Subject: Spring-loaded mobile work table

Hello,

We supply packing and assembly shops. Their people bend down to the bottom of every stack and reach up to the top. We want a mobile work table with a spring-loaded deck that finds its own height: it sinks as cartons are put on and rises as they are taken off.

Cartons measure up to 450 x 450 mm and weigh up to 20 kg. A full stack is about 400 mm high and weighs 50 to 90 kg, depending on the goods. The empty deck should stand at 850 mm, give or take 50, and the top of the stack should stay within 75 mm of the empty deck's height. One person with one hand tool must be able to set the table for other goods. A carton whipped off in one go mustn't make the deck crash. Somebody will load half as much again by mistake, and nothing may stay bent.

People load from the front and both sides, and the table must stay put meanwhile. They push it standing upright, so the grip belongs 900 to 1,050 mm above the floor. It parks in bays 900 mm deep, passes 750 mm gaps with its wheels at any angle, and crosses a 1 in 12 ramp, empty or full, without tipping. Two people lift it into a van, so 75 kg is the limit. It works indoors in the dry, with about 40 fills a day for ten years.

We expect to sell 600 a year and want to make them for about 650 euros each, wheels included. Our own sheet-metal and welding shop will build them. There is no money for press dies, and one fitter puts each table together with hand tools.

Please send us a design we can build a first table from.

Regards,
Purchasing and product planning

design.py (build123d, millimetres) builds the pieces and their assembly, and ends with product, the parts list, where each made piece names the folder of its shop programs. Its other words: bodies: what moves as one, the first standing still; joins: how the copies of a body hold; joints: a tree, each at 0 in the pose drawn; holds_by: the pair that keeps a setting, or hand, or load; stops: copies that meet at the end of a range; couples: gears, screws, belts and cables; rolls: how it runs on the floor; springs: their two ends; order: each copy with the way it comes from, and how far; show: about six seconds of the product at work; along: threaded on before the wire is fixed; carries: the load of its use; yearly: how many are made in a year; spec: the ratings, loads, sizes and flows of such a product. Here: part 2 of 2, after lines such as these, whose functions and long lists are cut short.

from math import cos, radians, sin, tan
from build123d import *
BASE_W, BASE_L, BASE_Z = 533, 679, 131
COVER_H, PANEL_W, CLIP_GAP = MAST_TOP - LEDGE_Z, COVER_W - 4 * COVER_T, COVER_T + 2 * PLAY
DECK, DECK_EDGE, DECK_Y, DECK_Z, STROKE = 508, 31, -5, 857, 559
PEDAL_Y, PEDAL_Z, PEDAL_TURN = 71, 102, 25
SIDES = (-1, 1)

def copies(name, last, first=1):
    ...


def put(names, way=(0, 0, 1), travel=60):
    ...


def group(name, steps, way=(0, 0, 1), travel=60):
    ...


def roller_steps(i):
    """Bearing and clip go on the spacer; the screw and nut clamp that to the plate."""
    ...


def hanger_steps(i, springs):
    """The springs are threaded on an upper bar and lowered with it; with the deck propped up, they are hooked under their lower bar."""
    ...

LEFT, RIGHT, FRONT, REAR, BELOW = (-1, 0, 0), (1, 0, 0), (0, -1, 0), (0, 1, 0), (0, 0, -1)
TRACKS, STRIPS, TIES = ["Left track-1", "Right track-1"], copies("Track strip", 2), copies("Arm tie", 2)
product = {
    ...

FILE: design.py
    "order": [
        {"put": ["Rear rail-1"]},
        *group("mast", [{"put": ["Mast shell-1"]}, put("Bar seat-1", RIGHT, 20), put("Bar seat-2", LEFT, 20), put(copies("Cover bracket", 2)),
                        *[step for i in (0, 1) for step in group(f"track {i + 1}", [{"put": [STRIPS[i]]}, put(TRACKS[i], FRONT)], FRONT, 200)]]),
        put("Cross bar-1", BELOW), put("Cover clip-1", BELOW), put("Side rail-1", LEFT, 80), put("Side rail-2", RIGHT, 80),
        put("Front rail-1", FRONT, 110), put("Front weight-1"),
        *[step for i in range(1, 5) for step in group(
            f"receiver {i}", [{"put": [f"Caster receiver-{i}"]}, put(copies("Weld stud", 4 * i, 4 * i - 3), BELOW)], BELOW)],
        *[step for i in (1, 2) for step in (
            put([f"Rigid fork-{i}", f"Front wheel-{i}"], BELOW),
            put([f"Swivel plate-{i}", f"Swivel fork-{i}", f"Rear wheel-{i}", f"Brake pedal-{i}"], BELOW))],
        *[{"put": copies("Caster nut", 8)[k::2], "path": [[0, 0, -10], [0, 30 * s, 0]]} for k, s in enumerate(SIDES)],
        *[{"put": [f"Caster nut-{i + j}" for j in (0, 1, 4, 5)], "path": [[0, 0, -10], [30 * s, 0, 0]]} for i, s in zip((9, 11), SIDES)],
        *group("handle", [{"put": ["Handle-1"]}, put(copies("Handle tab", 2), FRONT)], REAR),
        put(copies("Handle washer", 2), REAR, 10), put(copies("Handle bolt", 2), REAR, 25),
        *group("carriage", [
            {"put": ["Cross plate-1"]}, put("Rear lower bar-1", REAR),
            put("Side plate-1", LEFT), put("Side plate-2", RIGHT), put(copies("Bumper lug", 2)), put("Front lower bar-1", BELOW),
            put(TIES), put("Deck-1"), put(copies("Bumper", 2), travel=20),
            *[step for i in range(1, 9) for step in roller_steps(i)]], travel=260),
        *hanger_steps(2, copies("Spring", 8, 6)), *hanger_steps(1, copies("Spring", 5)),
        put(copies("Lock washer", 6, 3), travel=20), put(copies("Bar screw", 4), travel=40),
        *group("front cover", [{"put": ["Front cover-1"]}, put("Grommet-1", FRONT, 15)], travel=COVER_H + 10),
        put("Top cover-1"), put(copies("Lock washer", 2), travel=10), put(copies("Cover screw", 2), travel=20),
    ],

    "show": [
        {"move": {"roll": 300}, "seconds": 1.2},
        {"move": {"brake 1": PEDAL_TURN, "brake 2": PEDAL_TURN}, "seconds": 0.5},
        {"move": {"lift": -STROKE}, "seconds": 2.2},
        {"move": {"lift": 0}, "seconds": 2.1},
    ],
    "carries": [{"on": ["Deck-1"], "newtons": 1023}],
    "spec": {"size": [BASE_W, 822, 965], "grams": 71000, "loads": [{"on": "Handle-1", "newtons": 300, "way": FRONT}]},
}
